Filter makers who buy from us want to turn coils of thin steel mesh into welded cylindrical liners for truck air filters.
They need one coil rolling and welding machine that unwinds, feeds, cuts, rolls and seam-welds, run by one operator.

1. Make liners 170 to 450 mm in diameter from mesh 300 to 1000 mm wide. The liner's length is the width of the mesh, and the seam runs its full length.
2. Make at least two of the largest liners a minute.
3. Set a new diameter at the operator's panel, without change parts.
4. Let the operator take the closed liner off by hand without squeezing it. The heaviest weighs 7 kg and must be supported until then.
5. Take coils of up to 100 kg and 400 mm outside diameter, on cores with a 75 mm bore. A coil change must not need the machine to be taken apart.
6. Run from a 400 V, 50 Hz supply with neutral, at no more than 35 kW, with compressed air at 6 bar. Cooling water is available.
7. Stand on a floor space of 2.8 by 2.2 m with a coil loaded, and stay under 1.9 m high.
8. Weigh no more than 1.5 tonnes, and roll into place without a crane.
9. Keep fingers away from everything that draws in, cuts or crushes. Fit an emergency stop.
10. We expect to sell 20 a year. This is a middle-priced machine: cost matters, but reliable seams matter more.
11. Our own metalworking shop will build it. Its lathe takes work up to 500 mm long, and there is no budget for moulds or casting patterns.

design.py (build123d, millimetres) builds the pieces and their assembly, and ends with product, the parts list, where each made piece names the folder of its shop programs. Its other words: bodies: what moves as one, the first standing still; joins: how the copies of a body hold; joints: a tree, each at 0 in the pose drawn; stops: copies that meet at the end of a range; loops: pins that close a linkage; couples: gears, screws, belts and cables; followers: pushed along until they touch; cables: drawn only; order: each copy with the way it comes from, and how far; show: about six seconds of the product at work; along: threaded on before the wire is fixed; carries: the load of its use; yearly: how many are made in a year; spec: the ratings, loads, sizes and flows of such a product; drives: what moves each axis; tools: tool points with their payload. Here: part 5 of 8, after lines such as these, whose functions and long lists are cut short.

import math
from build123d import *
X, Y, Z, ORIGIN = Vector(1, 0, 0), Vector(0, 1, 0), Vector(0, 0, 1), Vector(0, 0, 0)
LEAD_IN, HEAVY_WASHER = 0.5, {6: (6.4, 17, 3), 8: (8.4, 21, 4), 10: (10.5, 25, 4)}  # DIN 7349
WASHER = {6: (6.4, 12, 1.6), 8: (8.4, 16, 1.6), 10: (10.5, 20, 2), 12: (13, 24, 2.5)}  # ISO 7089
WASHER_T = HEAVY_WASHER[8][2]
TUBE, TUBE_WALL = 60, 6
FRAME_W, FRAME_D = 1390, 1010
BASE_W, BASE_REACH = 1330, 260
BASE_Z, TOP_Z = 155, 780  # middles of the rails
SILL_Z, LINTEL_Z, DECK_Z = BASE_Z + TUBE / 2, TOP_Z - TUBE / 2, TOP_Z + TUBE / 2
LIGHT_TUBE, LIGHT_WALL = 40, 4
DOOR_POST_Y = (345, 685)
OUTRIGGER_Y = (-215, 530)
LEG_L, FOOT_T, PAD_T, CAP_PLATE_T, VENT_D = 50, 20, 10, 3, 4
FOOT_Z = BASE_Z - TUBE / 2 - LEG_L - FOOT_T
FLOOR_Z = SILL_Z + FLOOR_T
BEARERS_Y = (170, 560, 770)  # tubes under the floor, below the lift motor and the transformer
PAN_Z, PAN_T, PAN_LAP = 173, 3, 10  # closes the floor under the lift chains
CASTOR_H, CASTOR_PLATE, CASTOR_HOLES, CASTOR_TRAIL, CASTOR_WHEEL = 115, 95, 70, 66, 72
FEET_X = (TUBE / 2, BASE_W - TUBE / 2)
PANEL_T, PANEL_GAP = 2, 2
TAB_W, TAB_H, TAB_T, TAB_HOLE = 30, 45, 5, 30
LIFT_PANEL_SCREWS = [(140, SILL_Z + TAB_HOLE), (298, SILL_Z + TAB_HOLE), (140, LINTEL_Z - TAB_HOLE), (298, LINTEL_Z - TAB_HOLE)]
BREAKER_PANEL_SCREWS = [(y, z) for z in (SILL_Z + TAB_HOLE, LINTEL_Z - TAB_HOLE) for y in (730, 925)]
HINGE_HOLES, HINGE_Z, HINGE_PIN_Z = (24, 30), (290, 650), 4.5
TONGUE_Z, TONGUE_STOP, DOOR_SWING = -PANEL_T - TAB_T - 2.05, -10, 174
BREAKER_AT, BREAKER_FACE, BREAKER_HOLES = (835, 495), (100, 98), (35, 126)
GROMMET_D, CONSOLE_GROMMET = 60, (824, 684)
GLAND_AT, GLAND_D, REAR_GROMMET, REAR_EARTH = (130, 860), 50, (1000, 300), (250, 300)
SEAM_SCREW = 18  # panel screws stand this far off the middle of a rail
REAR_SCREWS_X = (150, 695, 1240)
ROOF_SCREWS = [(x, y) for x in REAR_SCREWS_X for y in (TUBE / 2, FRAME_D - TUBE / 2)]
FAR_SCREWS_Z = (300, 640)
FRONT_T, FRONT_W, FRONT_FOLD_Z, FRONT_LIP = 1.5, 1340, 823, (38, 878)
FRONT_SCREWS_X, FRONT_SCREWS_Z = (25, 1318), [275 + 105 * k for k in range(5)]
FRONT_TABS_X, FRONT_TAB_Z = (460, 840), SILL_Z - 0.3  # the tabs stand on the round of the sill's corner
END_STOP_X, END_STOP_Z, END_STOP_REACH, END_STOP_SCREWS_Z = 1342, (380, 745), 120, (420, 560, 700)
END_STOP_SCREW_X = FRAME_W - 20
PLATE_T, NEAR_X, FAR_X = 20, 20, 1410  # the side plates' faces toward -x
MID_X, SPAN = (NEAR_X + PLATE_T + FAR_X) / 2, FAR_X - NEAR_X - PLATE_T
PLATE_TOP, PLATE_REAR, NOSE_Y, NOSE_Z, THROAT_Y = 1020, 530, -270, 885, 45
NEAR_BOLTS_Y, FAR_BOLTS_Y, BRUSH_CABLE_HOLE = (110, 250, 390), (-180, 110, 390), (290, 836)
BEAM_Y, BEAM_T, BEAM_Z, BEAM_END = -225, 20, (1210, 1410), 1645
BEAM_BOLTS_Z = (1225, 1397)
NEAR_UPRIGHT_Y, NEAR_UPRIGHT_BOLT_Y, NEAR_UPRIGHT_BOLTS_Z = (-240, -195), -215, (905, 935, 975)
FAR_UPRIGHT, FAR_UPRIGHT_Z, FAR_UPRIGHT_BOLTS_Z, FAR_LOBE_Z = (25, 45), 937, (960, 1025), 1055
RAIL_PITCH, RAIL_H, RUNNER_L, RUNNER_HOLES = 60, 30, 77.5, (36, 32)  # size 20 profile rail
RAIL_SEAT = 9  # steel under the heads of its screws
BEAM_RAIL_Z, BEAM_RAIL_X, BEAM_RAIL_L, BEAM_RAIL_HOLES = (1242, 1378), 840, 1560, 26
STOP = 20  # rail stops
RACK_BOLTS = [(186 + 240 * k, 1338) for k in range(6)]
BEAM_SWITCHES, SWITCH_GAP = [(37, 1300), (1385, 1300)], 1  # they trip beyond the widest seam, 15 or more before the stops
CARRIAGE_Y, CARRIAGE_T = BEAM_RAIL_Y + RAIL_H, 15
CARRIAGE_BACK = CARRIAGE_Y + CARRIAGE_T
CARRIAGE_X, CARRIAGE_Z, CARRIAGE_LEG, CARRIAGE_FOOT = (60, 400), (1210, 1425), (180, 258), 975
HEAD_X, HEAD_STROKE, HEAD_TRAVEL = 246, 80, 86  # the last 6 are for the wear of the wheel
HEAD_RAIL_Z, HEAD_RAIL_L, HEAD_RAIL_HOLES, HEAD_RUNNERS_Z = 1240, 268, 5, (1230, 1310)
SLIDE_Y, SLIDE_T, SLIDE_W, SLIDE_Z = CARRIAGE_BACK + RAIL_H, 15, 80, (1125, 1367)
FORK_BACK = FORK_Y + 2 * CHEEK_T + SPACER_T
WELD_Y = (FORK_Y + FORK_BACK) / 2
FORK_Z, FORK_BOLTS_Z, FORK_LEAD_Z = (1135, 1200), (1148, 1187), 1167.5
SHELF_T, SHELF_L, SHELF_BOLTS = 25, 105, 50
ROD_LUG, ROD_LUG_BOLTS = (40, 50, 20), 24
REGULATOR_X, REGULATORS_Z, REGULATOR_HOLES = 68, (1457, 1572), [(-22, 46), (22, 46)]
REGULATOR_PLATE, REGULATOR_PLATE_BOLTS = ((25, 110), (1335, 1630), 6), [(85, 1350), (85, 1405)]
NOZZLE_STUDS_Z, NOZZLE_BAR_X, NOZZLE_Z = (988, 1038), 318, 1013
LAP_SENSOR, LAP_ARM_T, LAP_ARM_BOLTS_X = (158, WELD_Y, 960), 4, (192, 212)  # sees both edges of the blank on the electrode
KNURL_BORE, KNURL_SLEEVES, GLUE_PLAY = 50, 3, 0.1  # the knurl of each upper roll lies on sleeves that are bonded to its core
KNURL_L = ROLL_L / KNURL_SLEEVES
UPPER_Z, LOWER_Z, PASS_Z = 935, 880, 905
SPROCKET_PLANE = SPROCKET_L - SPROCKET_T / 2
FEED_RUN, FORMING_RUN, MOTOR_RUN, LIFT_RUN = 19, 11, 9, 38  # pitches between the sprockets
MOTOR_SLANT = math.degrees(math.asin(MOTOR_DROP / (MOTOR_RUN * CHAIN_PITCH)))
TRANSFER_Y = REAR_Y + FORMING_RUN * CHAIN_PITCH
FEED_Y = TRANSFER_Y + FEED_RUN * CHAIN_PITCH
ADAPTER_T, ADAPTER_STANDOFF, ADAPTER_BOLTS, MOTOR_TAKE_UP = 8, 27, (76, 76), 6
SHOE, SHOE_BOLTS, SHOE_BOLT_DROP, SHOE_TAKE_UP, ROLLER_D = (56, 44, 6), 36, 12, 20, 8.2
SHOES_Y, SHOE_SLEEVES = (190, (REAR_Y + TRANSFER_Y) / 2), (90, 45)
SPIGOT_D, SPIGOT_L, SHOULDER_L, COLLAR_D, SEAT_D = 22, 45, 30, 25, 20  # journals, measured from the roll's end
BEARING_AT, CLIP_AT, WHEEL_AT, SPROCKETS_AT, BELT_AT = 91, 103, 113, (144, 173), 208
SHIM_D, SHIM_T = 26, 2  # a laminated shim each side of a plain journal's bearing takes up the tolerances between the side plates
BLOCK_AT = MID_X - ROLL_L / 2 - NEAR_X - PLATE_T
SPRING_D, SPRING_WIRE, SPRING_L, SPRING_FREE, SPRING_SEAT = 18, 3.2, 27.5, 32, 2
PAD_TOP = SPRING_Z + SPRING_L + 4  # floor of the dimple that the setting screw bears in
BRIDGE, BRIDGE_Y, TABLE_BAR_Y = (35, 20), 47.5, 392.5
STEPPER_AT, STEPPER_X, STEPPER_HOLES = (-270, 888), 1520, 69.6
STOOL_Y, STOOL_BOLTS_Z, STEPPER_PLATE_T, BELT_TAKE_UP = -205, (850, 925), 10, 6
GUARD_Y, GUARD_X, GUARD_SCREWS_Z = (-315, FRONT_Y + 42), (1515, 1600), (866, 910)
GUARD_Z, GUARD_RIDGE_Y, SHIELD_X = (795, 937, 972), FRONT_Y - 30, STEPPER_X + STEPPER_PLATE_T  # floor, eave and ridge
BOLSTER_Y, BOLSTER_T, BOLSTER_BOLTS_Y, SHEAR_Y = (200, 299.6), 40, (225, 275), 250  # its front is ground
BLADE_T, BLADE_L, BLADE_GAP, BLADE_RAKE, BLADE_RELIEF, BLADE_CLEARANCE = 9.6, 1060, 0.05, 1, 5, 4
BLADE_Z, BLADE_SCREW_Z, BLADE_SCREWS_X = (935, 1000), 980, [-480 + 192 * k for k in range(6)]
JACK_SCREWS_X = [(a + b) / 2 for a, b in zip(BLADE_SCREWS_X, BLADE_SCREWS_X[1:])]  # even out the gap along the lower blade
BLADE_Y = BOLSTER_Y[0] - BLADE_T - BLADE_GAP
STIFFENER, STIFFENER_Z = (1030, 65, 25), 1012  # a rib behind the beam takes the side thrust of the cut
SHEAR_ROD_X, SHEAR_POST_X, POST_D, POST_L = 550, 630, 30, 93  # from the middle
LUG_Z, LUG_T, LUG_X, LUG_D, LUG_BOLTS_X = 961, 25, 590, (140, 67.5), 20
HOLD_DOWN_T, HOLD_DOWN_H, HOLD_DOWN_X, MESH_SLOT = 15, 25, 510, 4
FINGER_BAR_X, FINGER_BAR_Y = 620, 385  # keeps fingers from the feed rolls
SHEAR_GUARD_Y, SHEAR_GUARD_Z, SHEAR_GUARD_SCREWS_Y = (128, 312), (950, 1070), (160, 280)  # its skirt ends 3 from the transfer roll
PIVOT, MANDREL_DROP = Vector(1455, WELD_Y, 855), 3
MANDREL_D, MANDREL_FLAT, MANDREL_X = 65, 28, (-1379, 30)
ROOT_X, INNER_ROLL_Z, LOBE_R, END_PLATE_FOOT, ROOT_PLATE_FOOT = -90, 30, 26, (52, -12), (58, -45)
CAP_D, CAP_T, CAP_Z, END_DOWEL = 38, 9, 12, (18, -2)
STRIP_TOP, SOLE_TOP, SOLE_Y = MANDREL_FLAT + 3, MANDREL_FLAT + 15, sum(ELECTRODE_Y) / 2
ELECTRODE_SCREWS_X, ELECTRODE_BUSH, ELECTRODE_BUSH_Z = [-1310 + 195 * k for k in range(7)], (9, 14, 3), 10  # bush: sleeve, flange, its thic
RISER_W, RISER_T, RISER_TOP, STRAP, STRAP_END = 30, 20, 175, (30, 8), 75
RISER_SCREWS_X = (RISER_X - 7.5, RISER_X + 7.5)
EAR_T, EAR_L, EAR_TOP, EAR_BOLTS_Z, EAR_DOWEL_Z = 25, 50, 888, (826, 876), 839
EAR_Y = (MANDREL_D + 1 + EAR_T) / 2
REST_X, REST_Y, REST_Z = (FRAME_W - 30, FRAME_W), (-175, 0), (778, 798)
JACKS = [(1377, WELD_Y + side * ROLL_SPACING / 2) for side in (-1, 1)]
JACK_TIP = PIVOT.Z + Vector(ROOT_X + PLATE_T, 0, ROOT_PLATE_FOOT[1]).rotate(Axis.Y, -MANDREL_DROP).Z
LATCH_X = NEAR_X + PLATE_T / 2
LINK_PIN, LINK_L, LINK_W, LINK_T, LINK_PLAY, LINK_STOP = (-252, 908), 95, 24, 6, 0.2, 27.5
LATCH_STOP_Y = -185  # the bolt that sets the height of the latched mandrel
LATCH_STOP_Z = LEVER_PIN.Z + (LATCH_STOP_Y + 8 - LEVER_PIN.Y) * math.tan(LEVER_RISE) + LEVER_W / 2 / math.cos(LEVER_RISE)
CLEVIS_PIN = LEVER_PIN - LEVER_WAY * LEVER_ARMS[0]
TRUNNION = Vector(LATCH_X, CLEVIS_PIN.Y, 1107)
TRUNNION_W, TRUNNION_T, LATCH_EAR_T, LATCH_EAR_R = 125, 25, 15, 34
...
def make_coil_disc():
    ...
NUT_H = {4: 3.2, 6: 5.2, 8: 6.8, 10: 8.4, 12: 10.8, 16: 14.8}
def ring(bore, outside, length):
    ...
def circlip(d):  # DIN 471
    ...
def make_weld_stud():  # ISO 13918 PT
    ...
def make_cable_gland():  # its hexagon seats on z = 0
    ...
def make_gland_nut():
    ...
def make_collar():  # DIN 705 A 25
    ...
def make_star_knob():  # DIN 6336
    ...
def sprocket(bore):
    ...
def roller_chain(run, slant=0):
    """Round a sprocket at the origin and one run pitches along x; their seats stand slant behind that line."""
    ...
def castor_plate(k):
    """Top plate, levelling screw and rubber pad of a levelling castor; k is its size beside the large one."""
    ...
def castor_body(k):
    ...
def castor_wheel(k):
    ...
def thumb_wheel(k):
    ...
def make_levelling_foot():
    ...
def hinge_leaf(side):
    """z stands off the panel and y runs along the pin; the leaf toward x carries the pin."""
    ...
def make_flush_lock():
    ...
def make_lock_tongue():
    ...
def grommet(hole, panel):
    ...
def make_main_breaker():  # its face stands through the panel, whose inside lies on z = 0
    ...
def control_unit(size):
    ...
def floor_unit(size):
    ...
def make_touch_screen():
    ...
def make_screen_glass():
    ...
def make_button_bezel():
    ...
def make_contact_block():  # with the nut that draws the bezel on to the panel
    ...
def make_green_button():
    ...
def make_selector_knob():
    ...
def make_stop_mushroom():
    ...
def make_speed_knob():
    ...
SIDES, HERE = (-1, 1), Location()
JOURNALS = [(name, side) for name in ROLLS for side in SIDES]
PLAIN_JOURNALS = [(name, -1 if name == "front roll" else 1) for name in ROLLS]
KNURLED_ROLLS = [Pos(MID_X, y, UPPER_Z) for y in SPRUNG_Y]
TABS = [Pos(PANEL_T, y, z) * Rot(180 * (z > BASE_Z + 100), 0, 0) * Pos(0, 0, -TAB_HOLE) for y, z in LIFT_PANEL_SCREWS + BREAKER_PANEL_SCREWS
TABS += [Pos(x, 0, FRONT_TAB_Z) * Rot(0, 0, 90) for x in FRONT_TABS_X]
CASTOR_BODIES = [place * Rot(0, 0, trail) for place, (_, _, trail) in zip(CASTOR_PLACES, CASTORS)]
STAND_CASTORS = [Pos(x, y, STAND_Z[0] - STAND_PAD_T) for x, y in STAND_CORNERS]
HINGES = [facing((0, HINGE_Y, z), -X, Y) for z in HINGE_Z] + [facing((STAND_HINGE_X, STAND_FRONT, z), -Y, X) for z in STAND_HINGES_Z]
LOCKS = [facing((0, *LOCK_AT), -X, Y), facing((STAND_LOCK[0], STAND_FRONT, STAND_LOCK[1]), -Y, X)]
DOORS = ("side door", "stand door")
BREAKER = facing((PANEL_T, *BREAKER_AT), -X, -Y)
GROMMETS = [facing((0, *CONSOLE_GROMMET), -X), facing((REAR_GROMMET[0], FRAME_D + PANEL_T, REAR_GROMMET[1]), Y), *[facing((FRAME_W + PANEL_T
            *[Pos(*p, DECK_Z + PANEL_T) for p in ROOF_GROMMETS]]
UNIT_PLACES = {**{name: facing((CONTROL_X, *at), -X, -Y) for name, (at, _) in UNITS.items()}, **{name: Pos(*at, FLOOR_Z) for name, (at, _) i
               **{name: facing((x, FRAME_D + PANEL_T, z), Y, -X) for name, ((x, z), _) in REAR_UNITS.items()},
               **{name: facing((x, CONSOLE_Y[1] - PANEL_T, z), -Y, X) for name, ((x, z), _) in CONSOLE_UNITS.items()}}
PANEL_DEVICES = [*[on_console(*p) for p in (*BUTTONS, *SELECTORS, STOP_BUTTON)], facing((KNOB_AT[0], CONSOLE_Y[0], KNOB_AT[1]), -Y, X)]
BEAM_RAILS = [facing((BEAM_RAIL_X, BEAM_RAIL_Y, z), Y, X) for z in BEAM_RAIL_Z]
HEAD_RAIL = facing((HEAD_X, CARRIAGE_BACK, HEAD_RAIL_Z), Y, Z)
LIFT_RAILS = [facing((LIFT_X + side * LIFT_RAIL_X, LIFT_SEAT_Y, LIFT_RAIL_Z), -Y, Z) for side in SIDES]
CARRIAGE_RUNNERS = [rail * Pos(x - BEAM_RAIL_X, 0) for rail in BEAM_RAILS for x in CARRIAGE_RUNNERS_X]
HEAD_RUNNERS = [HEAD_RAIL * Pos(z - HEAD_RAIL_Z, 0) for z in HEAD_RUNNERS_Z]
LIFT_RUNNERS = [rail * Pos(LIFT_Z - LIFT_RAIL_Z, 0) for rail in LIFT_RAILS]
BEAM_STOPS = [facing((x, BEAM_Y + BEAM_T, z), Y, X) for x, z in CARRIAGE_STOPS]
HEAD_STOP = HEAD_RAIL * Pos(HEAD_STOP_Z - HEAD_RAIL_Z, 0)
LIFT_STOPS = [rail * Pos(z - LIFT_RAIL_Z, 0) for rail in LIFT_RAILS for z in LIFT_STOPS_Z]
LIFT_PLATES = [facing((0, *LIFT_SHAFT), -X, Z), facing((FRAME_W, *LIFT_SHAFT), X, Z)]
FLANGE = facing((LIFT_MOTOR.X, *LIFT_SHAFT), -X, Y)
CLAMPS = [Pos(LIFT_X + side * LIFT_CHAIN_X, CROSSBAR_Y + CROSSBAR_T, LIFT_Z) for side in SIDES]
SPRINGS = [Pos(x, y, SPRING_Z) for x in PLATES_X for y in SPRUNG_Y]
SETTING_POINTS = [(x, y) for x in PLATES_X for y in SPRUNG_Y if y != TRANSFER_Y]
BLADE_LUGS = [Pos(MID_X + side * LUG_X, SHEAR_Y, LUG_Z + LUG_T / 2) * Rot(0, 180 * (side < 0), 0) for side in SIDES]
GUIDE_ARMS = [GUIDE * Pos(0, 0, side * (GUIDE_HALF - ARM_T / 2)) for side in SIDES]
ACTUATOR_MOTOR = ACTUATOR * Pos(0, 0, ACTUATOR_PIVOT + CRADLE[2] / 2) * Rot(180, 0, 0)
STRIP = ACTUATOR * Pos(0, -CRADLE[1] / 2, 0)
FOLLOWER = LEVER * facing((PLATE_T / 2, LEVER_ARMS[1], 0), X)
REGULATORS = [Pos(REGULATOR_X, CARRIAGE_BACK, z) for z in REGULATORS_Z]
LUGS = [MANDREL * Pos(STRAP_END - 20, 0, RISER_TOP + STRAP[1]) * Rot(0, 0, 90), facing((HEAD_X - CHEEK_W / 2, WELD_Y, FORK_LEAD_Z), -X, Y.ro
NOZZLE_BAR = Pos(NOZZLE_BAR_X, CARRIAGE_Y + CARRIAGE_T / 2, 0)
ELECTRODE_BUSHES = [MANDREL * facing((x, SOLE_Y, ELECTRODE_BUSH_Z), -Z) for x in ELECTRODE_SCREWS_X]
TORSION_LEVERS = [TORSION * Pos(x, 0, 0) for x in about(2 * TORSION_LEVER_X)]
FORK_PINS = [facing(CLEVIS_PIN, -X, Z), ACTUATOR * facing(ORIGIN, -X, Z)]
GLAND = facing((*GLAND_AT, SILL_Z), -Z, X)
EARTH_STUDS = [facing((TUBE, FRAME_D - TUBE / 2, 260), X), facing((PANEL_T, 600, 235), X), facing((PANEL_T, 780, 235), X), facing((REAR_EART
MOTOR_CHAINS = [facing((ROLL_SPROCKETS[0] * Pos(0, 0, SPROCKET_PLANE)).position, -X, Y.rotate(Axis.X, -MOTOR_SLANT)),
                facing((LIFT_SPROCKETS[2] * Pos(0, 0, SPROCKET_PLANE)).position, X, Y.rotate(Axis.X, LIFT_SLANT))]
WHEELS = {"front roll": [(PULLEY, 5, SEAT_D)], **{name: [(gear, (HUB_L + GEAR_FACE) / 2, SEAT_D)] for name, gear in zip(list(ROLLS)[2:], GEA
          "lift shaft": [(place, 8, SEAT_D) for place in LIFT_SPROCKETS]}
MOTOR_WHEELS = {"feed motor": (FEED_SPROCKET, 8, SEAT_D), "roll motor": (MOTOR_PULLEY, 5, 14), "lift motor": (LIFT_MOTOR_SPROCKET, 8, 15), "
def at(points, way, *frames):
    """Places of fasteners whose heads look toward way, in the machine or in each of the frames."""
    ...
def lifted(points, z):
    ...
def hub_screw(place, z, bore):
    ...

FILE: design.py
def on_washers(fastening, size, places, kind="Washer"):
    """Two fastenings: washers at the places, and the screws that bear on them."""
    d = int(size.split(" M")[1].split("x")[0])
    t = (WASHER if kind == "Washer" else HEAVY_WASHER)[d][2]
    return {f"{fastening} washers": (f"{kind} M{d}", places), fastening: (size, [place * Pos(0, 0, t) for place in places])}


# Screws on what turns, slides or cuts go in with medium thread locker.
FASTENINGS = {
    "castors": ("Hex bolt M8x12", at(lifted(grid(CASTOR_HOLES, CASTOR_HOLES), -4), -Z, *CASTOR_PLACES)),
    "feet": ("Nut M16", at([(x, TUBE / 2, FOOT_Z) for x in FEET_X], -Z)),
    "lift rails": ("Cap screw M5x20", at([(x, 0, RAIL_SEAT) for x in row(LIFT_RAIL_HOLES, RAIL_PITCH)], Z, *LIFT_RAILS)),
    "lift stops": ("Cap screw M6x30", at([Z * STOP], Z, *LIFT_STOPS)),
    "crossbar": ("Countersunk screw M5x20", at(lifted(grid(*RUNNER_HOLES), RAIL_H + CROSSBAR_T), Z, *LIFT_RUNNERS)),
    "clamps": ("Countersunk screw M6x30", at([(x, -CROSSBAR_T, 0) for x in about(CLAMP_BOLTS)], -Y, *CLAMPS)),
    "attachments": ("Cap screw M4x12", at([(x, CLAMP[1] + ATTACHMENT_T, ATTACHMENT_Z) for x in about(CLAMP_BOLTS)], Y, *CLAMPS)),
    "tray arms": ("Cap screw M8x30", at([(LIFT_X + side * LIFT_ARM_X, CROSSBAR_Y + CROSSBAR_T, z) for side in SIDES for z in TRAY_ARM_BOLTS_Z], Y)),
    "tray post washers": ("Heavy washer M8", [place for side in SIDES for place in at([(LIFT_X + side * (LIFT_ARM_X + TRAY_ARM_T / 2), y, TRAY_BOLT_Z) for y in TRAY_BOLTS_Y], X * side)]),
    "tray posts": ("Cap screw M8x45", [place for side in SIDES for place in at([(LIFT_X + side * (LIFT_ARM_X + TRAY_ARM_T / 2 + WASHER_T), y, TRAY_BOLT_Z) for y in TRAY_BOLTS_Y], X * side)]),
    "tray post nuts": ("Nut M8", [place for side in SIDES for place in at([(LIFT_X + side * (LIFT_ARM_X - 1.5 * TRAY_ARM_T), y, TRAY_BOLT_Z) for y in TRAY_BOLTS_Y], X * -side)]),
    "tray": ("Countersunk screw M4x12", [facing(Vector(x, *TRAY_AXIS) + on_tray(a) * (TRAY_R - 0.1), -on_tray(a)) for x in TRAY_POSTS_X for a in TRAY_SCREWS]),
    "lift plate washers": ("Heavy washer M6", at([(BASE_Z - LIFT_SHAFT[1], y, LIFT_PLATE[1]) for y in about(LIFT_PLATE_BOLTS)], Z, *LIFT_PLATES)),
    "lift plates": ("Cap screw M6x25", at([(BASE_Z - LIFT_SHAFT[1], y, LIFT_PLATE[1] + HEAVY_WASHER[6][2]) for y in about(LIFT_PLATE_BOLTS)], Z, *LIFT_PLATES)),
    **on_washers("lift motor", "Cap screw M6x25", at(lifted(grid(GEAR_MOTOR_HOLES, GEAR_MOTOR_HOLES), PAD_T), Z, LIFT_DRIVE), "Heavy washer"),
    **on_washers("flange", "Cap screw M10x25", at([(x, 0, FLANGE_T) for x in about(FLANGE_BOLTS)], Z, FLANGE)),
    "flange ring": ("Set screw M6x8", [hub_screw(FLANGE, FLANGE_GRUB_Z, SEAT_D)]),
    "idlers": ("Cap screw M12x55", at([Z * -IDLER_L / 2], -Z, *IDLERS)),
    **on_washers("idler nuts", "Nut M12", at([Z * (IDLER_L / 2 + IDLER_LUG_T)], Z, *IDLERS)),
    "control plate": ("Cap screw M6x12", at([(CONTROL_X + 28, y, FLOOR_Z + CONTROL_T) for y in CONTROL_BOLTS_Y], Z)),
    "control units": ("Cap screw M4x8", [place for name, (_, size) in UNITS.items() for place in at(lifted(ears(size), 2), Z, UNIT_PLACES[name])]),
    "rear units": ("Cap screw M4x8", [place for name, (_, size) in REAR_UNITS.items() for place in at(lifted(ears(size), 2), Z, UNIT_PLACES[name])]),
    "rear unit nuts": ("Nut M4", [place for name, (_, size) in REAR_UNITS.items() for place in at(lifted(ears(size), -PANEL_T), -Z, UNIT_PLACES[name])]),
    "console units": ("Button screw M4x8", [place for name, (_, size) in CONSOLE_UNITS.items() for place in at(lifted(ears(size), -PANEL_T), -Z, UNIT_PLACES[name])]),
    "console unit nuts": ("Nut M4", [place for name, (_, size) in CONSOLE_UNITS.items() for place in at(lifted(ears(size), 2), Z, UNIT_PLACES[name])]),
    **{f"{name} earth": ("Nut M6", at([Z * 2], Z, stud)) for name, stud in zip(("frame", "side door", "breaker panel"), EARTH_STUDS)},
    "rear earth screw": ("Cap screw M6x16", at([Z * -PANEL_T], -Z, EARTH_STUDS[3])),
    "rear earth nuts": ("Nut M6", at([ORIGIN, Z * (NUT_H[6] + 2)], Z, EARTH_STUDS[3])),
    "floor units": ("Cap screw M6x12", [place for name, (_, (w, d, _)) in FLOOR_UNITS.items() for place in at(lifted(grid(w - 30, d + 2 * UNIT_EAR), 4), Z, UNIT_PLACES[name])]),
    **{f"{end} sleeves": ("Crush sleeve", at([(x, y, DECK_Z - TUBE_WALL) for y in ys], -Z)) for end, x, ys in zip(("near", "far"), PLATES_X, (NEAR_BOLTS_Y, FAR_BOLTS_Y))},
    "near side plate": ("Cap screw M10x80", at([(PLATES_X[0], y, LINTEL_Z) for y in NEAR_BOLTS_Y], -Z)),
    "far side plate": ("Cap screw M10x80", at([(PLATES_X[1], y, LINTEL_Z) for y in FAR_BOLTS_Y], -Z)),
    **{f"{end} bolster": ("Cap screw M10x40", at([(MID_X + side * (SPAN / 2 + PLATE_T), y, PASS_Z - BOLSTER_T / 2) for y in BOLSTER_BOLTS_Y], X * side)) for end, side in zip(("near", "far"), SIDES)},
    **{f"{end} bolster dowel": ("Dowel 8x32", at([(MID_X + side * (SPAN / 2 + PLATE_T - 32), SHEAR_Y, PASS_Z - BOLSTER_T / 2)], X * side)) for end, side in zip(("near", "far"), SIDES)},
    **{f"{end} cross bars": ("Cap screw M6x35", at([p + X * (MID_X + side * (SPAN / 2 + PLATE_T)) for p in CROSS_BAR_BOLTS], X * side)) for end, side in zip(("near", "far"), SIDES)},
    "setting bolts": ("Hex bolt M10x45", at(lifted(SETTING_POINTS, PAD_TOP + 45), Z)),
    "setting nuts": ("Nut M10", at(lifted(SETTING_POINTS, PLATE_TOP), Z)),
    **{f"{name} keys": ("Key", [place for place, _, _ in wheels]) for name, wheels in WHEELS.items()},
    **{f"{name} hubs": ("Set screw M6x8", [hub_screw(*wheel) for wheel in wheels]) for name, wheels in WHEELS.items()},
    **{f"{name} hub": ("Set screw M6x8", [hub_screw(*wheel)]) for name, wheel in MOTOR_WHEELS.items()},
    "feed sprocket keys": ("Key", ROLL_SPROCKETS[:2]),
    "feed sprockets": ("Set screw M6x8", [hub_screw(place, 8, SEAT_D) for place in ROLL_SPROCKETS[:2]]),
    "transfer sprocket key": ("Key", ROLL_SPROCKETS[2:]),
    "transfer sprocket": ("Set screw M6x8", [hub_screw(ROLL_SPROCKETS[2], 8, SEAT_D)]),
    **{f"{name} sprocket key": ("Key", [on_roll(name, -1, SPROCKETS_AT[0])]) for name in ("rear roll", "upper transfer roll")},
    **{f"{name} sprocket": ("Set screw M6x8", [hub_screw(place, 8, SEAT_D)]) for name, place in zip(("rear roll", "upper transfer roll"), FORMING_SPROCKETS)},
    **on_washers("feed shoe", "Hex bolt M8x110", at(lifted(SHOE_HOLES, SHOE[2]), Z, SHOES[0])),
    **on_washers("forming shoe", "Hex bolt M8x70", at(lifted(SHOE_HOLES, SHOE[2]), Z, SHOES[1])),
    "feed motor": ("Cap screw M6x20", at(lifted(bolt_circle(70), ADAPTER_T), Z, FEED_DRIVE)),
    **on_washers("feed motor plate", "Cap screw M8x50", at(lifted(grid(*ADAPTER_BOLTS), ADAPTER_T), Z, FEED_DRIVE)),
    "stepper": ("Cap screw M6x16", at(lifted(grid(STEPPER_HOLES, STEPPER_HOLES), -10), -Z, ROLL_DRIVE)),
    "stepper plate": ("Cap screw M8x120", at([(SHIELD_X + COVER_T, STOOL_Y, z) for z in STOOL_BOLTS_Z], X)),
    "belt guard": ("Button screw M5x8", at([(STEPPER_X + STEPPER_PLATE_T / 2, GUARD_Y[0] - COVER_T, z) for z in GUARD_SCREWS_Z], -Y)),
    "shear cylinders": ("Countersunk screw M10x55", at(lifted(grid(BORE_80[3], BORE_80[3]), BOLSTER_T), Z, *SHEAR_CYLINDERS)),
    "lower blade": ("Countersunk screw M8x25", at([(MID_X + x, BOLSTER_Y[0] - BLADE_T, PASS_Z - BOLSTER_T / 2) for x in BLADE_SCREWS_X], -Y)),
    "blade jacks": ("Set screw M6x8", at([(MID_X + x, BOLSTER_Y[0] - 8, PASS_Z - BOLSTER_T / 2) for x in JACK_SCREWS_X], -Y)),
    "hold-down": ("Cap screw M6x40", at([(MID_X + side * HOLD_DOWN_X, SHEAR_Y, PASS_Z + HOLD_DOWN_H) for side in SIDES], Z)),
    "finger bar": ("Cap screw M6x40", at([(x, FINGER_BAR_Y, PASS_Z + HOLD_DOWN_H + COVER_T) for x in about(2 * FINGER_BAR_X, MID_X)], Z)),
    "torsion pins": ("Dowel 6x40", at([Z * -20], Z, *TORSION_LEVERS)),
    "shear guard": ("Cap screw M6x65", at([(x, y, SHEAR_GUARD_Z[1] + COVER_T) for x in PLATES_X for y in SHEAR_GUARD_SCREWS_Y], Z)),
    "upper blade": ("Cap screw M8x30", at([(MID_X + x, BLADE_Y - BLADE_T, BLADE_SCREW_Z) for x in BLADE_SCREWS_X], -Y)),
    "blade lugs": ("Cap screw M10x45", at([(x, BLADE_Y - SHEAR_Y, 0) for x in about(2 * LUG_BOLTS_X)], -Y, *BLADE_LUGS)),
    "stiffener": ("Cap screw M10x45", at([(MID_X + x, BLADE_Y, STIFFENER_Z) for x in BLADE_SCREWS_X], -Y)),
    **on_washers("guide posts", "Cap screw M10x30", at([(MID_X + side * SHEAR_POST_X, SHEAR_Y, LUG_Z + LUG_T) for side in SIDES], Z), "Heavy washer"),
    "shear rods": ("Thin nut M20x1.5", at([(MID_X + side * SHEAR_ROD_X, SHEAR_Y, LUG_Z + LUG_T) for side in SIDES], Z)),
    "pivot ears": ("Cap screw M8x40", at([(FAR_X, WELD_Y + side * EAR_Y, z) for side in SIDES for z in EAR_BOLTS_Z], -X)),
    "pivot": ("Dowel 20x120", at([PIVOT + Y * 60], -Y)),
    "ear dowels": ("Dowel 6x30", at([(FAR_X + 30, y, EAR_DOWEL_Z) for y in about(2 * EAR_Y, WELD_Y)], -X)),
    "jacks": ("Hex bolt M10x50", [facing((*p, JACK_TIP - 50), -Z, Y) for p in JACKS]),
    "jack nuts": ("Nut M10", [facing((*p, REST_Z[0]), -Z, Y) for p in JACKS]),
    "root plate": ("Set screw M10x20", at([(ROOT_X + PLATE_T / 2, 0, MANDREL_FLAT + 20)], Z, MANDREL)),
    "end dowel": ("Dowel 8x30", at([(MANDREL_X[0] + 13, *END_DOWEL)], -X, MANDREL)),
    "mandrel cap": ("Countersunk screw M12x50", at([(MANDREL_X[0] - PLATE_T - CAP_T, 0, CAP_Z)], -X, MANDREL)),
    **on_washers("electrode", "Cap screw M6x35", at([Z * ELECTRODE_BUSH[2]], Z, *ELECTRODE_BUSHES)),
    "riser": ("Countersunk screw M5x35", at([(x, 0, STRIP_TOP) for x in RISER_SCREWS_X], -Z, MANDREL)),
    "strap": ("Cap screw M6x20", at([(x, 0, RISER_TOP + STRAP[1]) for x in RISER_SCREWS_X], Z, MANDREL)),
    "strap lug": ("Cap screw M10x25", at([Z * 5], Z, LUGS[0])),
    "strap lug nut": ("Nut M10", at([Z * -STRAP[1]], -Z, LUGS[0])),
    "latch plate": ("Cap screw M10x40", at([(LATCH_X, LATCH_FACE, z) for z in LATCH_PLATE_BOLTS_Z], -Y)),
    "latch ears": ("Cap screw M6x35", at([(LATCH_X + side * LATCH_EAR_X, NOSE_Y, z) for side in SIDES for z in LATCH_EAR_BOLTS_Z], Y)),
    "latch tie": ("Countersunk screw M6x20", at([(LATCH_X + side * LATCH_EAR_X, TIE_Y - TIE[1], TIE_Z) for side in SIDES], -Y)),
    "latch cylinder": ("Cap screw M10x40", at(lifted(grid(BORE_80[3], BORE_80[3]), TRUNNION_T), Z, LATCH_CYLINDER)),
    "trunnions": ("Dowel 16x40", [facing(TRUNNION + X * side * (TRUNNION_W / 2 - 25), X * side) for side in SIDES]),
    "latch fork nut": ("Thin nut M20x1.5", at([CLEVIS_PIN + Z * 80], Z)),
    "latch stop": ("Hex bolt M10x55", [facing((LATCH_X, LATCH_STOP_Y, LATCH_STOP_Z + 6.4), -Z, X)]),
    "latch stop nut": ("Nut M10", [facing((LATCH_X, LATCH_STOP_Y, NOSE_Z), -Z, X)]),
    "link pins": ("Dowel 12x32", at([(LATCH_X + 16, LINK_PIN[0], LINK_PIN[1] - drop) for drop in (0, LINK_L)], -X)),
    "lever stop": ("Dowel 8x32", at([(LATCH_X + 16, LINK_PIN[0], LINK_PIN[1] - LINK_L + LINK_STOP)], -X)),
    "follower nut": ("Thin nut M16x1.5", at([Z * -PLATE_T], -Z, FOLLOWER)),
    "guide sheet": ("Cap screw M4x20", at([(s, GUIDE_N + GUIDE_T + ARM_DEPTH, 0) for s in ARM_SCREWS_S], Y, *GUIDE_ARMS)),
    **on_washers("hanger", "Cap screw M10x35", at([(MID_X + x, BEAM_Y - PLATE_T, z) for x, z in HANGER_BOLTS], -Y)),
    "cradle ears": ("Cap screw M6x35", at([(x, BEAM_Y, z) for x, z in grid(CRADLE[0] + 1 + CRADLE_EAR_T, CRADLE_EAR_BOLTS, MID_X, CRADLE_AT.Z)], Y)),
    "cradle pins": ("Dowel 12x30", [facing(CRADLE_AT + X * side * (CRADLE[0] / 2 - 18), X * side) for side in SIDES]),
    "actuator": ("Cap screw M6x25", at(lifted(grid(STEPPER_HOLES, STEPPER_HOLES), -10), -Z, ACTUATOR_MOTOR)),
    "switch strip": ("Cap screw M4x12", at([(x, -STRIP_T, ACTUATOR_PIVOT) for x in about(STRIP_SCREWS)], -Y, STRIP)),
    "switch nuts": ("Thin nut M8x1", [STRIP * facing((0, y, STRIP_SWITCH_Z), Y * side) for y, side in ((-STRIP_T, -1), (0, 1))]),
    "beam switch nuts": ("Thin nut M8x1", at([(x, BEAM_Y + BEAM_T, z) for x, z in BEAM_SWITCHES], Y)),
    "lift switch nuts": ("Thin nut M8x1", at([(LIFT_SWITCH[0], LIFT_SWITCH[1] + TAB_T, z) for z in LIFT_SWITCHES_Z], Y)),
    "mesh sensor nut": ("Thin nut M8x1", at([(MID_X, MESH_SWITCH_Y, PLATE_TOP + SENSOR_BAR[1])], Z)),
    "actuator fork nut": ("Thin nut M10", at([Z * 40], Z, ACTUATOR)),
    "near upright": ("Cap screw M10x40", at([(0, NEAR_UPRIGHT_BOLT_Y, z) for z in NEAR_UPRIGHT_BOLTS_Z], -X)),
    "far upright": ("Cap screw M10x65", at([(PLATES_X[1], BEAM_Y - FAR_UPRIGHT[1], z) for z in FAR_UPRIGHT_BOLTS_Z], -Y)),
    "beam near": ("Cap screw M10x40", at([(0, NEAR_UPRIGHT_BOLT_Y, z) for z in BEAM_BOLTS_Z], -X)),
    "beam far": ("Cap screw M10x60", at([(PLATES_X[1], BEAM_Y - FAR_UPRIGHT[1], z) for z in BEAM_BOLTS_Z], -Y)),
    "beam rails": ("Cap screw M5x20", at([(x, 0, RAIL_SEAT) for x in row(BEAM_RAIL_HOLES, RAIL_PITCH)], Z, *BEAM_RAILS)),
    **on_washers("rack", "Cap screw M8x35", at([(x, BEAM_Y, z) for x, z in RACK_BOLTS], -Y)),
    "beam stops": ("Cap screw M6x30", at([Z * STOP], Z, *BEAM_STOPS)),
    "carriage": ("Cap screw M5x20", at(lifted(grid(*RUNNER_HOLES), RAIL_H + CARRIAGE_T), Z, *CARRIAGE_RUNNERS)),
    "carriage motor": ("Cap screw M5x25", at(lifted(bolt_circle(52), CARRIAGE_T), Z, CARRIAGE_DRIVE)),
    "head rail": ("Cap screw M5x20", at([(x, 0, RAIL_SEAT) for x in row(HEAD_RAIL_HOLES, RAIL_PITCH)], Z, HEAD_RAIL)),

    "head stop": ("Cap screw M6x30", at([Z * STOP], Z, HEAD_STOP)),
    "cylinder shelf": ("Cap screw M8x35", at([(x, CARRIAGE_Y, CARRIAGE_Z[1] - SHELF_T / 2) for x in about(SHELF_BOLTS, HEAD_X)], -Y)),
    "head cylinder": ("Cap screw M6x40", at(lifted(grid(BORE_40[3], BORE_40[3]), SHELF_T), Z, HEAD_CYLINDER)),
    "regulator plate": ("Cap screw M6x20", at([(x, CARRIAGE_BACK + REGULATOR_PLATE[2], z) for x, z in REGULATOR_PLATE_BOLTS], Y)),
    "regulators": ("Cap screw M5x8", at([(x, -2, z) for x, z in REGULATOR_HOLES], -Y, *REGULATORS)),
    "lap arm": ("Cap screw M4x12", at([(x, CARRIAGE_Y + CARRIAGE_T / 2, CARRIAGE_FOOT - LAP_ARM_T) for x in LAP_ARM_BOLTS_X], -Z)),
    "lap sensor nuts": ("Thin nut M8x1", [facing((*LAP_SENSOR[:2], z), Z * side) for z, side in ((CARRIAGE_FOOT, 1), (CARRIAGE_FOOT - LAP_ARM_T, -1))]),
    "nozzle studs": ("Stud M6x110", at([(CARRIAGE_LEG[1] + 110 - 14 - NOZZLE_BAR_X, 0, z) for z in NOZZLE_STUDS_Z], X, NOZZLE_BAR)),
    "inner nozzle nuts": ("Nut M6", at([(-NUT_H[6], 0, z) for z in NOZZLE_STUDS_Z], X, NOZZLE_BAR)),
    "outer nozzle nuts": ("Nut M6", at([(10, 0, z) for z in NOZZLE_STUDS_Z], X, NOZZLE_BAR)),
    "track arm": ("Cap screw M6x25", at([(x, CARRIAGE_Y + CARRIAGE_T / 2, CARRIAGE_Z[1] + TRACK_ARM[1]) for x in about(40, TRACK_ARM_X)], Z)),
    "track start": ("Cap screw M6x16", at(lifted(TRACK_END_BOLTS, 5 - TRACK_H / 2), Z, TRACK_ENDS[0])),
    "track end": ("Cap screw M6x20", at(lifted(TRACK_END_BOLTS, 5 - TRACK_H / 2), Z, TRACK_ENDS[1])),
    "track end nuts": ("Nut M6", at(lifted(TRACK_END_BOLTS, -TRACK_SHELF_T - TRACK_H / 2), -Z, TRACK_ENDS[1])),
    "track shelf": ("Cap screw M8x20", at([(PLATES_X[1], BEAM_Y - FAR_UPRIGHT[1] - TRACK_SHELF_T, z) for z in TRACK_SHELF_BOLTS_Z], -Y)),
    "head slide": ("Cap screw M5x20", at(lifted(grid(*RUNNER_HOLES), RAIL_H + SLIDE_T), Z, *HEAD_RUNNERS)),
    "rod lug": ("Cap screw M6x30", at([(x, SLIDE_Y, SLIDE_Z[1] - ROD_LUG[2] / 2) for x in about(ROD_LUG_BOLTS, HEAD_X)], -Y)),
    "head rod nut": ("Thin nut M12x1.25", at([(HEAD_X, WELD_Y, SLIDE_Z[1])], Z)),
    "fork washers": ("Heavy washer M8", at([(HEAD_X, FORK_BACK + 3, z) for z in FORK_BOLTS_Z], Y)),
    "fork": ("Cap screw M8x80", at([(HEAD_X, FORK_BACK + 3 + WASHER_T, z) for z in FORK_BOLTS_Z], Y)),
    "head lug": ("Cap screw M10x25", at([Z * 5], Z, LUGS[1])),
    "sensor bar": ("Cap screw M8x30", at([(x, y, PLATE_TOP + SENSOR_BAR[1]) for x in PLATES_X for y in SENSOR_BAR_BOLTS_Y], Z)),
    "hood": ("Button screw M5x10", at([(MID_X + x, SENSOR_BAR[0] + COVER_T, PLATE_TOP + SENSOR_BAR[1] / 2) for x in HOOD_SCREWS_X], Y)),
    "junction box": ("Cap screw M4x12", at([(x, -2, PLATE_TOP + SENSOR_BAR[1] / 2) for x in about(JUNCTION_SCREWS, JUNCTION_X)], -Y)),
    "table": ("Button screw M5x10", at([(x, TABLE_BAR_Y, PASS_Z) for x in TABLE_SCREWS_X], Z) + at([(x, FRAME_D + PANEL_T, TOP_Z + SEAM_SCREW) for x in REAR_SCREWS_X], Y)),
    "side guides": ("Cap screw M8x30", at([(x, y, PASS_Z + SIDE_GUIDE) for x in about(MESH_W + SIDE_GUIDE, MID_X) for y in SIDE_GUIDE_SCREWS_Y], Z)),
    "entry blocks": ("Cap screw M6x16", at([(x, y, PASS_Z - PANEL_T) for x in ENTRY_BLOCKS_X for y in about(20, ENTRY_AT[0])], -Z)),
    "entry bar": ("Set screw M6x8", at([(x, ENTRY_AT[0], ENTRY_AT[1] + ENTRY_D / 2 + 8) for x in ENTRY_BLOCKS_X], Z)),
    "unwinder blocks": ("Cap screw M6x65", at([(x, y, UNWIND_Z - UNWIND_TUBE / 2) for x in UNWIND_ARMS_X for y in about(UNWIND_BOLTS, UNWIND_AT[0])], -Z)),
    "coil discs": ("Countersunk screw M5x16", at(lifted(bolt_circle(DISC_SCREWS), DISC_T), Z, *COIL_HUBS)),
    "coil hubs": ("Set screw M6x8", [hub_screw(place, z, UNWIND_D) for places, z in ((COIL_HUBS, 26), (COLLARS, 8)) for place in places]),
    "brush bracket": ("Cap screw M6x12", at([(-BRUSH_BRACKET_T, *p) for p in BRUSH_BOLTS], -X)),
    "brush motor": ("Cap screw M6x16", at(lifted(grid(GEAR_MOTOR_HOLES, GEAR_MOTOR_HOLES), BRUSH_BRACKET_T), Z, BRUSH_DRIVE)),
    "cleats": ("Cap screw M6x65", at([(NEAR_X - CLEAT[0], y, z - 7) for y, z in CLEATS], -X)),
    "drive cover": ("Button screw M5x10", [facing((CLEAT_SCREW_X, y, CLEATS_Z[0] + 7), Y * side) for y, side in zip((COVER_Y[0] - COVER_TAB[2], COVER_Y[1]), SIDES)]),
    "chain guard": ("Button screw M5x10", at([(TUBE / 2 - SEAM_SCREW, y, DECK_Z + COVER_T) for y in CHAIN_GUARD_SCREWS_Y], Z) + at([(CLEAT_SCREW_X, CHAIN_GUARD[0][0], CLEATS_Z[2] + 7)], -Y)),
    "console": ("Cap screw M6x12", at([(-CONSOLE_BACK_T, *p) for p in CONSOLE_BOLTS], -X)),
    "front sheet": ("Button screw M5x10", at([(x, -FRONT_T, z) for x in FRONT_SCREWS_X for z in FRONT_SCREWS_Z], -Y)),
    "front tabs": ("Button screw M5x8", at([(x, -FRONT_T, FRONT_TAB_Z + TAB_HOLE) for x in FRONT_TABS_X], -Y)),
    "roof": ("Button screw M5x10", at(lifted(ROOF_SCREWS, DECK_Z + PANEL_T), Z)),
    "end stop": ("Button screw M5x10", at([(END_STOP_SCREW_X, -PANEL_T, z) for z in END_STOP_SCREWS_Z], -Y)),
    "side panels": ("Button screw M5x8", at([(0, *p) for p in LIFT_PANEL_SCREWS + BREAKER_PANEL_SCREWS], -X)),
    "rear panel": ("Button screw M5x10", at([(x, FRAME_D + PANEL_T, z) for x in REAR_SCREWS_X for z in (BASE_Z + SEAM_SCREW, TOP_Z - SEAM_SCREW)], Y)),
    "far panel": ("Button screw M5x10", at([(FRAME_W + PANEL_T, y, z) for y in (TUBE / 2, FRAME_D - TUBE / 2) for z in FAR_SCREWS_Z], X)),
    "breaker": ("Button screw M4x10", at(lifted(grid(*BREAKER_HOLES), PANEL_T), Z, BREAKER)),
    **{f"{door} {leaf}": ("Button screw M4x8", at([(side * HINGE_HOLES[0] / 2, y, 2.5) for y in about(HINGE_HOLES[1])], Z, *hinges))
       for door, hinges in zip(DOORS, (HINGES[:2], HINGES[2:])) for leaf, side in (("leaves", -1), ("hinges", 1))},
    **{f"{door} nuts": ("Nut M4", at([(-HINGE_HOLES[0] / 2, y, -PANEL_T) for y in about(HINGE_HOLES[1])], -Z, *hinges)) for door, hinges in zip(DOORS, (HINGES[:2], HINGES[2:]))},
    **{f"{door} lock": ("Set screw M4x12", at([(TONGUE_STOP, 0, TONGUE_Z - 10)], -Z, lock)) for door, lock in zip(DOORS, LOCKS)},
    "stand castors": ("Hex bolt M5x8", at(lifted(grid(*[CASTOR_HOLES * SMALL_CASTOR] * 2), -4 * SMALL_CASTOR), -Z, *STAND_CASTORS)),
    "trough": ("Button screw M5x10", at([(x, y, TROUGH_Z + COVER_T) for x in TROUGH_SCREWS_X for y in TROUGH_RISERS_Y], Z)),
    "tow arm": ("Cap screw M6x20", at([(HEAD_X, SLIDE_Y + SLIDE_T + TOW_ARM_T, z) for z in TOW_ARM_BOLTS_Z], Y)),
    **on_washers("tow clamp", "Cap screw M6x65", at([(x, 0, -TOW_CLAMP_SEAT) for x in about(TOW_CLAMP_BOLTS)], -Z, TOW)),
    **on_washers("cable clips", "Cap screw M6x16", at(lifted(CLIP_SCREWS, GUTTER_FLOOR + CLIP_TAB_T), Z), "Heavy washer"),
    "console cover": ("Button screw M4x8", at([(PANEL_T, *p) for p in CONSOLE_COVER_SCREWS], X)),
}
FASTENERS, NAMES = {}, {}  # the places of each size, and the copies of each fastening
for fastening, (size, places) in FASTENINGS.items():
    before = len(FASTENERS.setdefault(size, []))
    NAMES[fastening] = [f"{size}-{before + k + 1}" for k in range(len(places))]
    FASTENERS[size] += places


def copies(part, places):
    return [place * part for place in places]


if __name__ == "__main__":
    assembly = Compound(children=[
        Pos(TUBE / 2, 0, BASE_Z) * make_near_base_rail(),  # Near base rail-1
        Pos(0, TUBE / 2 - BASE_REACH, BASE_Z) * make_front_base_rail(),  # Front base rail-1
        Pos(FEET_X[1], 0, BASE_Z) * make_base_stub(),  # Base stub-1
        Pos(0, TUBE / 2, BASE_Z) * make_sill(),  # Sill-1
        Pos(FRAME_W - TUBE / 2, 0, BASE_Z) * make_far_base_rail(),  # Far base rail-1
        *copies(make_rear_rail(), [Pos(0, FRAME_D - TUBE / 2, z) for z in (BASE_Z, TOP_Z)]),  # Rear rail
        Pos(TUBE / 2, 0, TOP_Z) * make_near_top_rail(),  # Near top rail-1
        Pos(FRAME_W - TUBE / 2, 0, TOP_Z) * make_far_top_rail(),  # Far top rail-1
        Pos(0, TUBE / 2, TOP_Z) * make_front_top_rail(),  # Front top rail-1
        Pos(PLATES_X[1], 0, TOP_Z) * make_outrigger(),  # Outrigger-1
        *copies(make_outrigger_cap(), [facing((PLATES_X[1], y, TOP_Z), Y * side, X * -side) for y, side in zip(OUTRIGGER_Y, SIDES)]),  # Outrigger cap
        HERE * make_rest_bar(),  # Rest bar-1
        Pos(FEET_X[0], TUBE / 2, 0) * make_front_post(),  # Front post-1
        Pos(FEET_X[1], TUBE / 2, 0) * make_inner_post(),  # Inner post-1
        Pos(FRAME_W - TUBE / 2, TUBE / 2, 0) * make_corner_post(),  # Corner post-1
        Pos(TUBE / 2, FRAME_D - TUBE / 2, 0) * make_near_rear_post(),  # Near rear post-1
        Pos(FRAME_W - TUBE / 2, FRAME_D - TUBE / 2, 0) * make_far_rear_post(),  # Far rear post-1
        Pos(LIGHT_TUBE / 2, DOOR_POST_Y[0], 0) * make_door_post(),  # Door post-1
        Pos(LIGHT_TUBE / 2, DOOR_POST_Y[1], 0) * make_hinge_post(),  # Hinge post-1
        *copies(make_leg(), [Pos(x, TUBE / 2, FOOT_Z + FOOT_T) for x in FEET_X]),  # Leg
        *copies(make_foot_plate(), [Pos(x, TUBE / 2, FOOT_Z) for x in FEET_X]),  # Foot plate
        *copies(make_castor_pad(), CASTOR_PLACES),  # Castor pad
        *copies(make_floor_bearer(), [Pos(0, y, SILL_Z - LIGHT_TUBE / 2) for y in BEARERS_Y]),  # Floor bearer
        Pos(0, 0, SILL_Z) * make_floor_plate(),  # Floor plate-1
        Pos(0, 0, PAN_Z) * make_chain_pan(),  # Chain pan-1
        *copies(make_panel_tab(), TABS),  # Panel tab
        LOCKS[0] * Pos(0, 0, -PANEL_T) * make_door_keeper(),  # Door keeper-1
        *copies(make_lift_rail_bar(), [Pos(LIFT_X + side * LIFT_RAIL_X, LIFT_SEAT_Y, 0) for side in SIDES]),  # Lift rail bar
        *copies(make_idler_lug(), [Pos(LIFT_X + side * LIFT_CHAIN_X + IDLER_L / 2, 0, 0) for side in SIDES]),  # Idler lug
        Pos(LIFT_MOTOR.X, 0, 0) * make_lift_motor_lug(),  # Lift motor lug-1
        *copies(make_switch_lug(), [Pos(*LIFT_SWITCH, z) * Rot(0, 180 * k, 0) for k, z in enumerate(LIFT_SWITCHES_Z)]),  # Switch lug
        *copies(make_unwinder_arm(), [Pos(x, 0, UNWIND_Z) for x in UNWIND_ARMS_X]),  # Unwinder arm
        *copies(make_unwinder_brace(), [Pos(x, FRAME_D, UNWIND_Z - UNWIND_TUBE / 2 - BRACE_Y + FRAME_D) * Rot(45, 0, 0) * Pos(0, 0, LIGHT_TUBE / 2) for x in UNWIND_ARMS_X]),  # Unwinder brace
        *copies(make_arm_cap(), [facing((x, UNWIND_END, UNWIND_Z), Y, -X) for x in UNWIND_ARMS_X]),  # Arm cap
        *copies(castor_plate(1), CASTOR_PLACES),  # Castor plate
        *copies(castor_body(1), CASTOR_BODIES),  # Castor body
        *copies(castor_wheel(1), CASTOR_BODIES),  # Castor wheel
        *copies(thumb_wheel(1), CASTOR_BODIES),  # Castor thumb wheel
        *copies(make_levelling_foot(), [Pos(x, TUBE / 2, 0) for x in FEET_X]),  # Levelling foot

        HERE * make_lift_panel(),  # Lift panel-1
        HERE * make_breaker_panel(),  # Breaker panel-1
        HERE * make_side_door(),  # Side door-1
        Pos(0, FRAME_D, 0) * make_rear_panel(),  # Rear panel-1
        Pos(FRAME_W, 0, 0) * make_far_panel(),  # Far panel-1
        Pos(0, 0, DECK_Z) * make_cabinet_roof(),  # Cabinet roof-1
        HERE * make_front_sheet(),  # Front sheet-1
        HERE * make_return_guide(),  # Return guide-1
        HERE * make_end_stop(),  # End stop-1
        *copies(hinge_leaf(1), HINGES),  # Hinge post leaf
        *copies(hinge_leaf(-1), HINGES),  # Hinge door leaf
        *copies(make_flush_lock(), LOCKS),  # Flush lock
        *copies(make_lock_tongue(), LOCKS),  # Lock tongue
        *copies(grommet(GROMMET_D, PANEL_T), GROMMETS),  # Grommet
        GLAND * make_cable_gland(),  # Cable gland-1
        Pos(*GLAND_AT, FLOOR_Z) * make_gland_nut(),  # Gland nut-1
        *copies(make_weld_stud(), EARTH_STUDS[:3]),  # Earth stud
        under_console(*CONSOLE_INLET) * grommet(INLET_D, PANEL_T),  # Console grommet-1
        BREAKER * make_main_breaker(),  # Main breaker-1
        Pos(CONTROL_X, 0, 0) * make_control_plate(),  # Control plate-1
        UNIT_PLACES["Servo drive 750"] * control_unit(UNITS["Servo drive 750"][1]),  # Servo drive 750-1
        UNIT_PLACES["Servo drive 400"] * control_unit(UNITS["Servo drive 400"][1]),  # Servo drive 400-1
        UNIT_PLACES["Stepper drive"] * control_unit(UNITS["Stepper drive"][1]),  # Stepper drive-1
        UNIT_PLACES["Actuator drive"] * control_unit(UNITS["Actuator drive"][1]),  # Actuator drive-1
        UNIT_PLACES["Motor relay unit"] * control_unit(UNITS["Motor relay unit"][1]),  # Motor relay unit-1
        UNIT_PLACES["Drive contactor"] * control_unit(UNITS["Drive contactor"][1]),  # Drive contactor-1
        UNIT_PLACES["Weld contactor"] * control_unit(UNITS["Weld contactor"][1]),  # Weld contactor-1
        UNIT_PLACES["PLC"] * control_unit(UNITS["PLC"][1]),  # PLC-1
        UNIT_PLACES["Safety relay"] * control_unit(UNITS["Safety relay"][1]),  # Safety relay-1
        UNIT_PLACES["Power supply"] * control_unit(UNITS["Power supply"][1]),  # Power supply-1
        UNIT_PLACES["Branch breakers"] * control_unit(UNITS["Branch breakers"][1]),  # Branch breakers-1
        UNIT_PLACES["Terminal strip"] * control_unit(UNITS["Terminal strip"][1]),  # Terminal strip-1
        UNIT_PLACES["Transformer"] * floor_unit(FLOOR_UNITS["Transformer"][1]),  # Transformer-1
        UNIT_PLACES["Weld controller"] * floor_unit(FLOOR_UNITS["Weld controller"][1]),  # Weld controller-1
        UNIT_PLACES["Valve island"] * floor_unit(FLOOR_UNITS["Valve island"][1]),  # Valve island-1
        UNIT_PLACES["Earthing reactor"] * floor_unit(FLOOR_UNITS["Earthing reactor"][1]),  # Earthing reactor-1
        UNIT_PLACES["Air unit"] * control_unit(REAR_UNITS["Air unit"][1]),  # Air unit-1
        UNIT_PLACES["Water manifold"] * control_unit(REAR_UNITS["Water manifold"][1]),  # Water manifold-1
        HERE * make_console_shell(),  # Console shell-1
        HERE * make_console_floor(),  # Console floor-1
        Pos(0, CONSOLE_Y[0], 0) * make_console_front_side(),  # Console front side-1
        Pos(0, CONSOLE_Y[1] - PANEL_T, 0) * make_console_rear_side(),  # Console rear side-1
        HERE * make_console_back(),  # Console back-1
        HERE * make_console_cover(),  # Console cover-1
        UNIT_PLACES["Console terminals"] * control_unit(CONSOLE_UNITS["Console terminals"][1]),  # Console terminals-1
        on_console(*SCREEN_AT) * make_touch_screen(),  # Touch screen-1
        on_console(*SCREEN_AT) * make_screen_glass(),  # Screen glass-1
        *copies(make_button_bezel(), PANEL_DEVICES),  # Button bezel
        *copies(make_contact_block(), PANEL_DEVICES),  # Contact block
        *copies(make_green_button(), PANEL_DEVICES[:5]),  # Green button
        *copies(make_selector_knob(), PANEL_DEVICES[5:7]),  # Selector knob
        PANEL_DEVICES[7] * make_stop_mushroom(),  # Stop mushroom-1
        PANEL_DEVICES[8] * make_speed_knob(),  # Speed knob-1

        Pos(0, 0, PASS_Z) * make_table(),  # Table-1
        *copies(make_side_guide(), [Pos(x, 0, PASS_Z) for x in about(MESH_W + SIDE_GUIDE, MID_X)]),  # Side guide
        *copies(make_guide_nut_bar(), [Pos(x, 0, PASS_Z - PANEL_T) for x in about(MESH_W + SIDE_GUIDE, MID_X)]),  # Guide nut bar
        *copies(make_entry_block(), [Pos(x, ENTRY_AT[0], PASS_Z) for x in ENTRY_BLOCKS_X]),  # Entry block
        Pos(0, *ENTRY_AT) * make_entry_bar(),  # Entry bar-1
        *copies(make_unwinder_block(), [Pos(x, *UNWIND_AT) for x in UNWIND_ARMS_X]),  # Unwinder block
        Pos(0, *UNWIND_AT) * make_unwinder_shaft(),  # Unwinder shaft-1
        *copies(make_coil_hub(), COIL_HUBS),  # Coil hub
        *copies(make_coil_disc(), COIL_HUBS),  # Coil disc
        *copies(make_collar(), COLLARS),  # Collar

        Pos(NEAR_X, 0, 0) * make_near_side_plate(),  # Near side plate-1
        Pos(FAR_X, 0, 0) * make_far_side_plate(),  # Far side plate-1
        Pos(MID_X, 0, 0) * CROSS_BARS[0] * make_bridge_bar(),  # Bridge bar-1
        Pos(MID_X, 0, 0) * CROSS_BARS[1] * make_table_bar(),  # Table bar-1
        Pos(MID_X, FINGER_BAR_Y, PASS_Z) * make_finger_bar(),  # Finger bar-1

        Pos(MID_X, 0, 0) * make_feed_guard(),  # Feed guard-1
        *copies(make_roll_core(), KNURLED_ROLLS),  # Roll core
        *copies(make_knurled_sleeve(), at([X * (x - KNURL_L / 2) for x in row(KNURL_SLEEVES, KNURL_L)], X, *KNURLED_ROLLS)),  # Knurled sleeve
        *copies(make_roll(), [Pos(MID_X, y, LOWER_Z) for y in (TRANSFER_Y, FEED_Y)]),  # Roll
        *copies(make_plain_journal(), [on_roll(*journal_at, 0) for journal_at in PLAIN_JOURNALS]),  # Plain journal
        on_roll("front roll", 1, 0) * make_belt_journal(),  # Belt journal-1
        on_roll("upper feed roll", -1, 0) * make_gear_journal(),  # Gear journal-1
        *copies(make_chain_journal(), [on_roll(name, -1, 0) for name in ("rear roll", "upper transfer roll", "transfer roll", "feed roll")]),  # Chain journal
        *copies(make_bearing_block(), [on_roll(*journal_at, BLOCK_AT, False) for journal_at in JOURNALS]),  # Bearing block
        *copies(ring(27.06, 42, 12), [on_roll(*journal_at, BEARING_AT) for journal_at in JOURNALS]),  # Roll outer ring
        *copies(ring(SEAT_D, 27, 12), [on_roll(*journal_at, BEARING_AT) for journal_at in JOURNALS]),  # Roll inner ring
        *copies(ring(SEAT_D + 0.1, SHIM_D, SHIM_T), [on_roll(*journal_at, along) for journal_at in PLAIN_JOURNALS for along in (BEARING_AT - SHIM_T, CLIP_AT)]),  # Shim ring
        *copies(circlip(SEAT_D), [*[on_roll(*journal_at, CLIP_AT + SHIM_T * (journal_at in PLAIN_JOURNALS)) for journal_at in JOURNALS], FORK_PINS[0] * Pos(0, 0, 20.1)]),  # Circlip
        *copies(make_roll_spring(), SPRINGS),  # Roll spring
        *copies(make_spring_pad(), [place * Pos(0, 0, SPRING_L) for place in SPRINGS]),  # Spring pad
        *copies(make_star_knob(), [Pos(x, TRANSFER_Y, PAD_TOP + 40) for x in PLATES_X]),  # Star knob
        *copies(make_roll_gear(), GEARS),  # Roll gear
        *copies(sprocket(SEAT_D), [*ROLL_SPROCKETS, FEED_SPROCKET, *LIFT_SPROCKETS, *FORMING_SPROCKETS]),  # Sprocket
        *copies(roller_chain(MOTOR_RUN, MOTOR_SLANT), MOTOR_CHAINS),  # Motor chain
        facing((ROLL_SPROCKETS[2] * Pos(0, 0, SPROCKET_PLANE)).position, X, Y) * roller_chain(FEED_RUN),  # Feed chain-1
        facing((FORMING_SPROCKETS[0] * Pos(0, 0, SPROCKET_PLANE)).position, X, Y) * roller_chain(FORMING_RUN, -ROLLS["rear roll"][2]),  # Forming chain-1
        *copies(make_chain_shoe(), SHOES),  # Chain shoe
        *copies(ring(8.4, 16, SHOE_SLEEVES[0]), at(SHOE_HOLES, -Z, SHOES[0])),  # Long shoe sleeve
        *copies(ring(8.4, 16, SHOE_SLEEVES[1]), at(SHOE_HOLES, -Z, SHOES[1])),  # Short shoe sleeve
        FEED_DRIVE * make_feed_motor_plate(),  # Feed motor plate-1
        *copies(ring(8.4, 16, ADAPTER_STANDOFF), at(grid(*ADAPTER_BOLTS), -Z, FEED_DRIVE)),  # Spacer sleeve
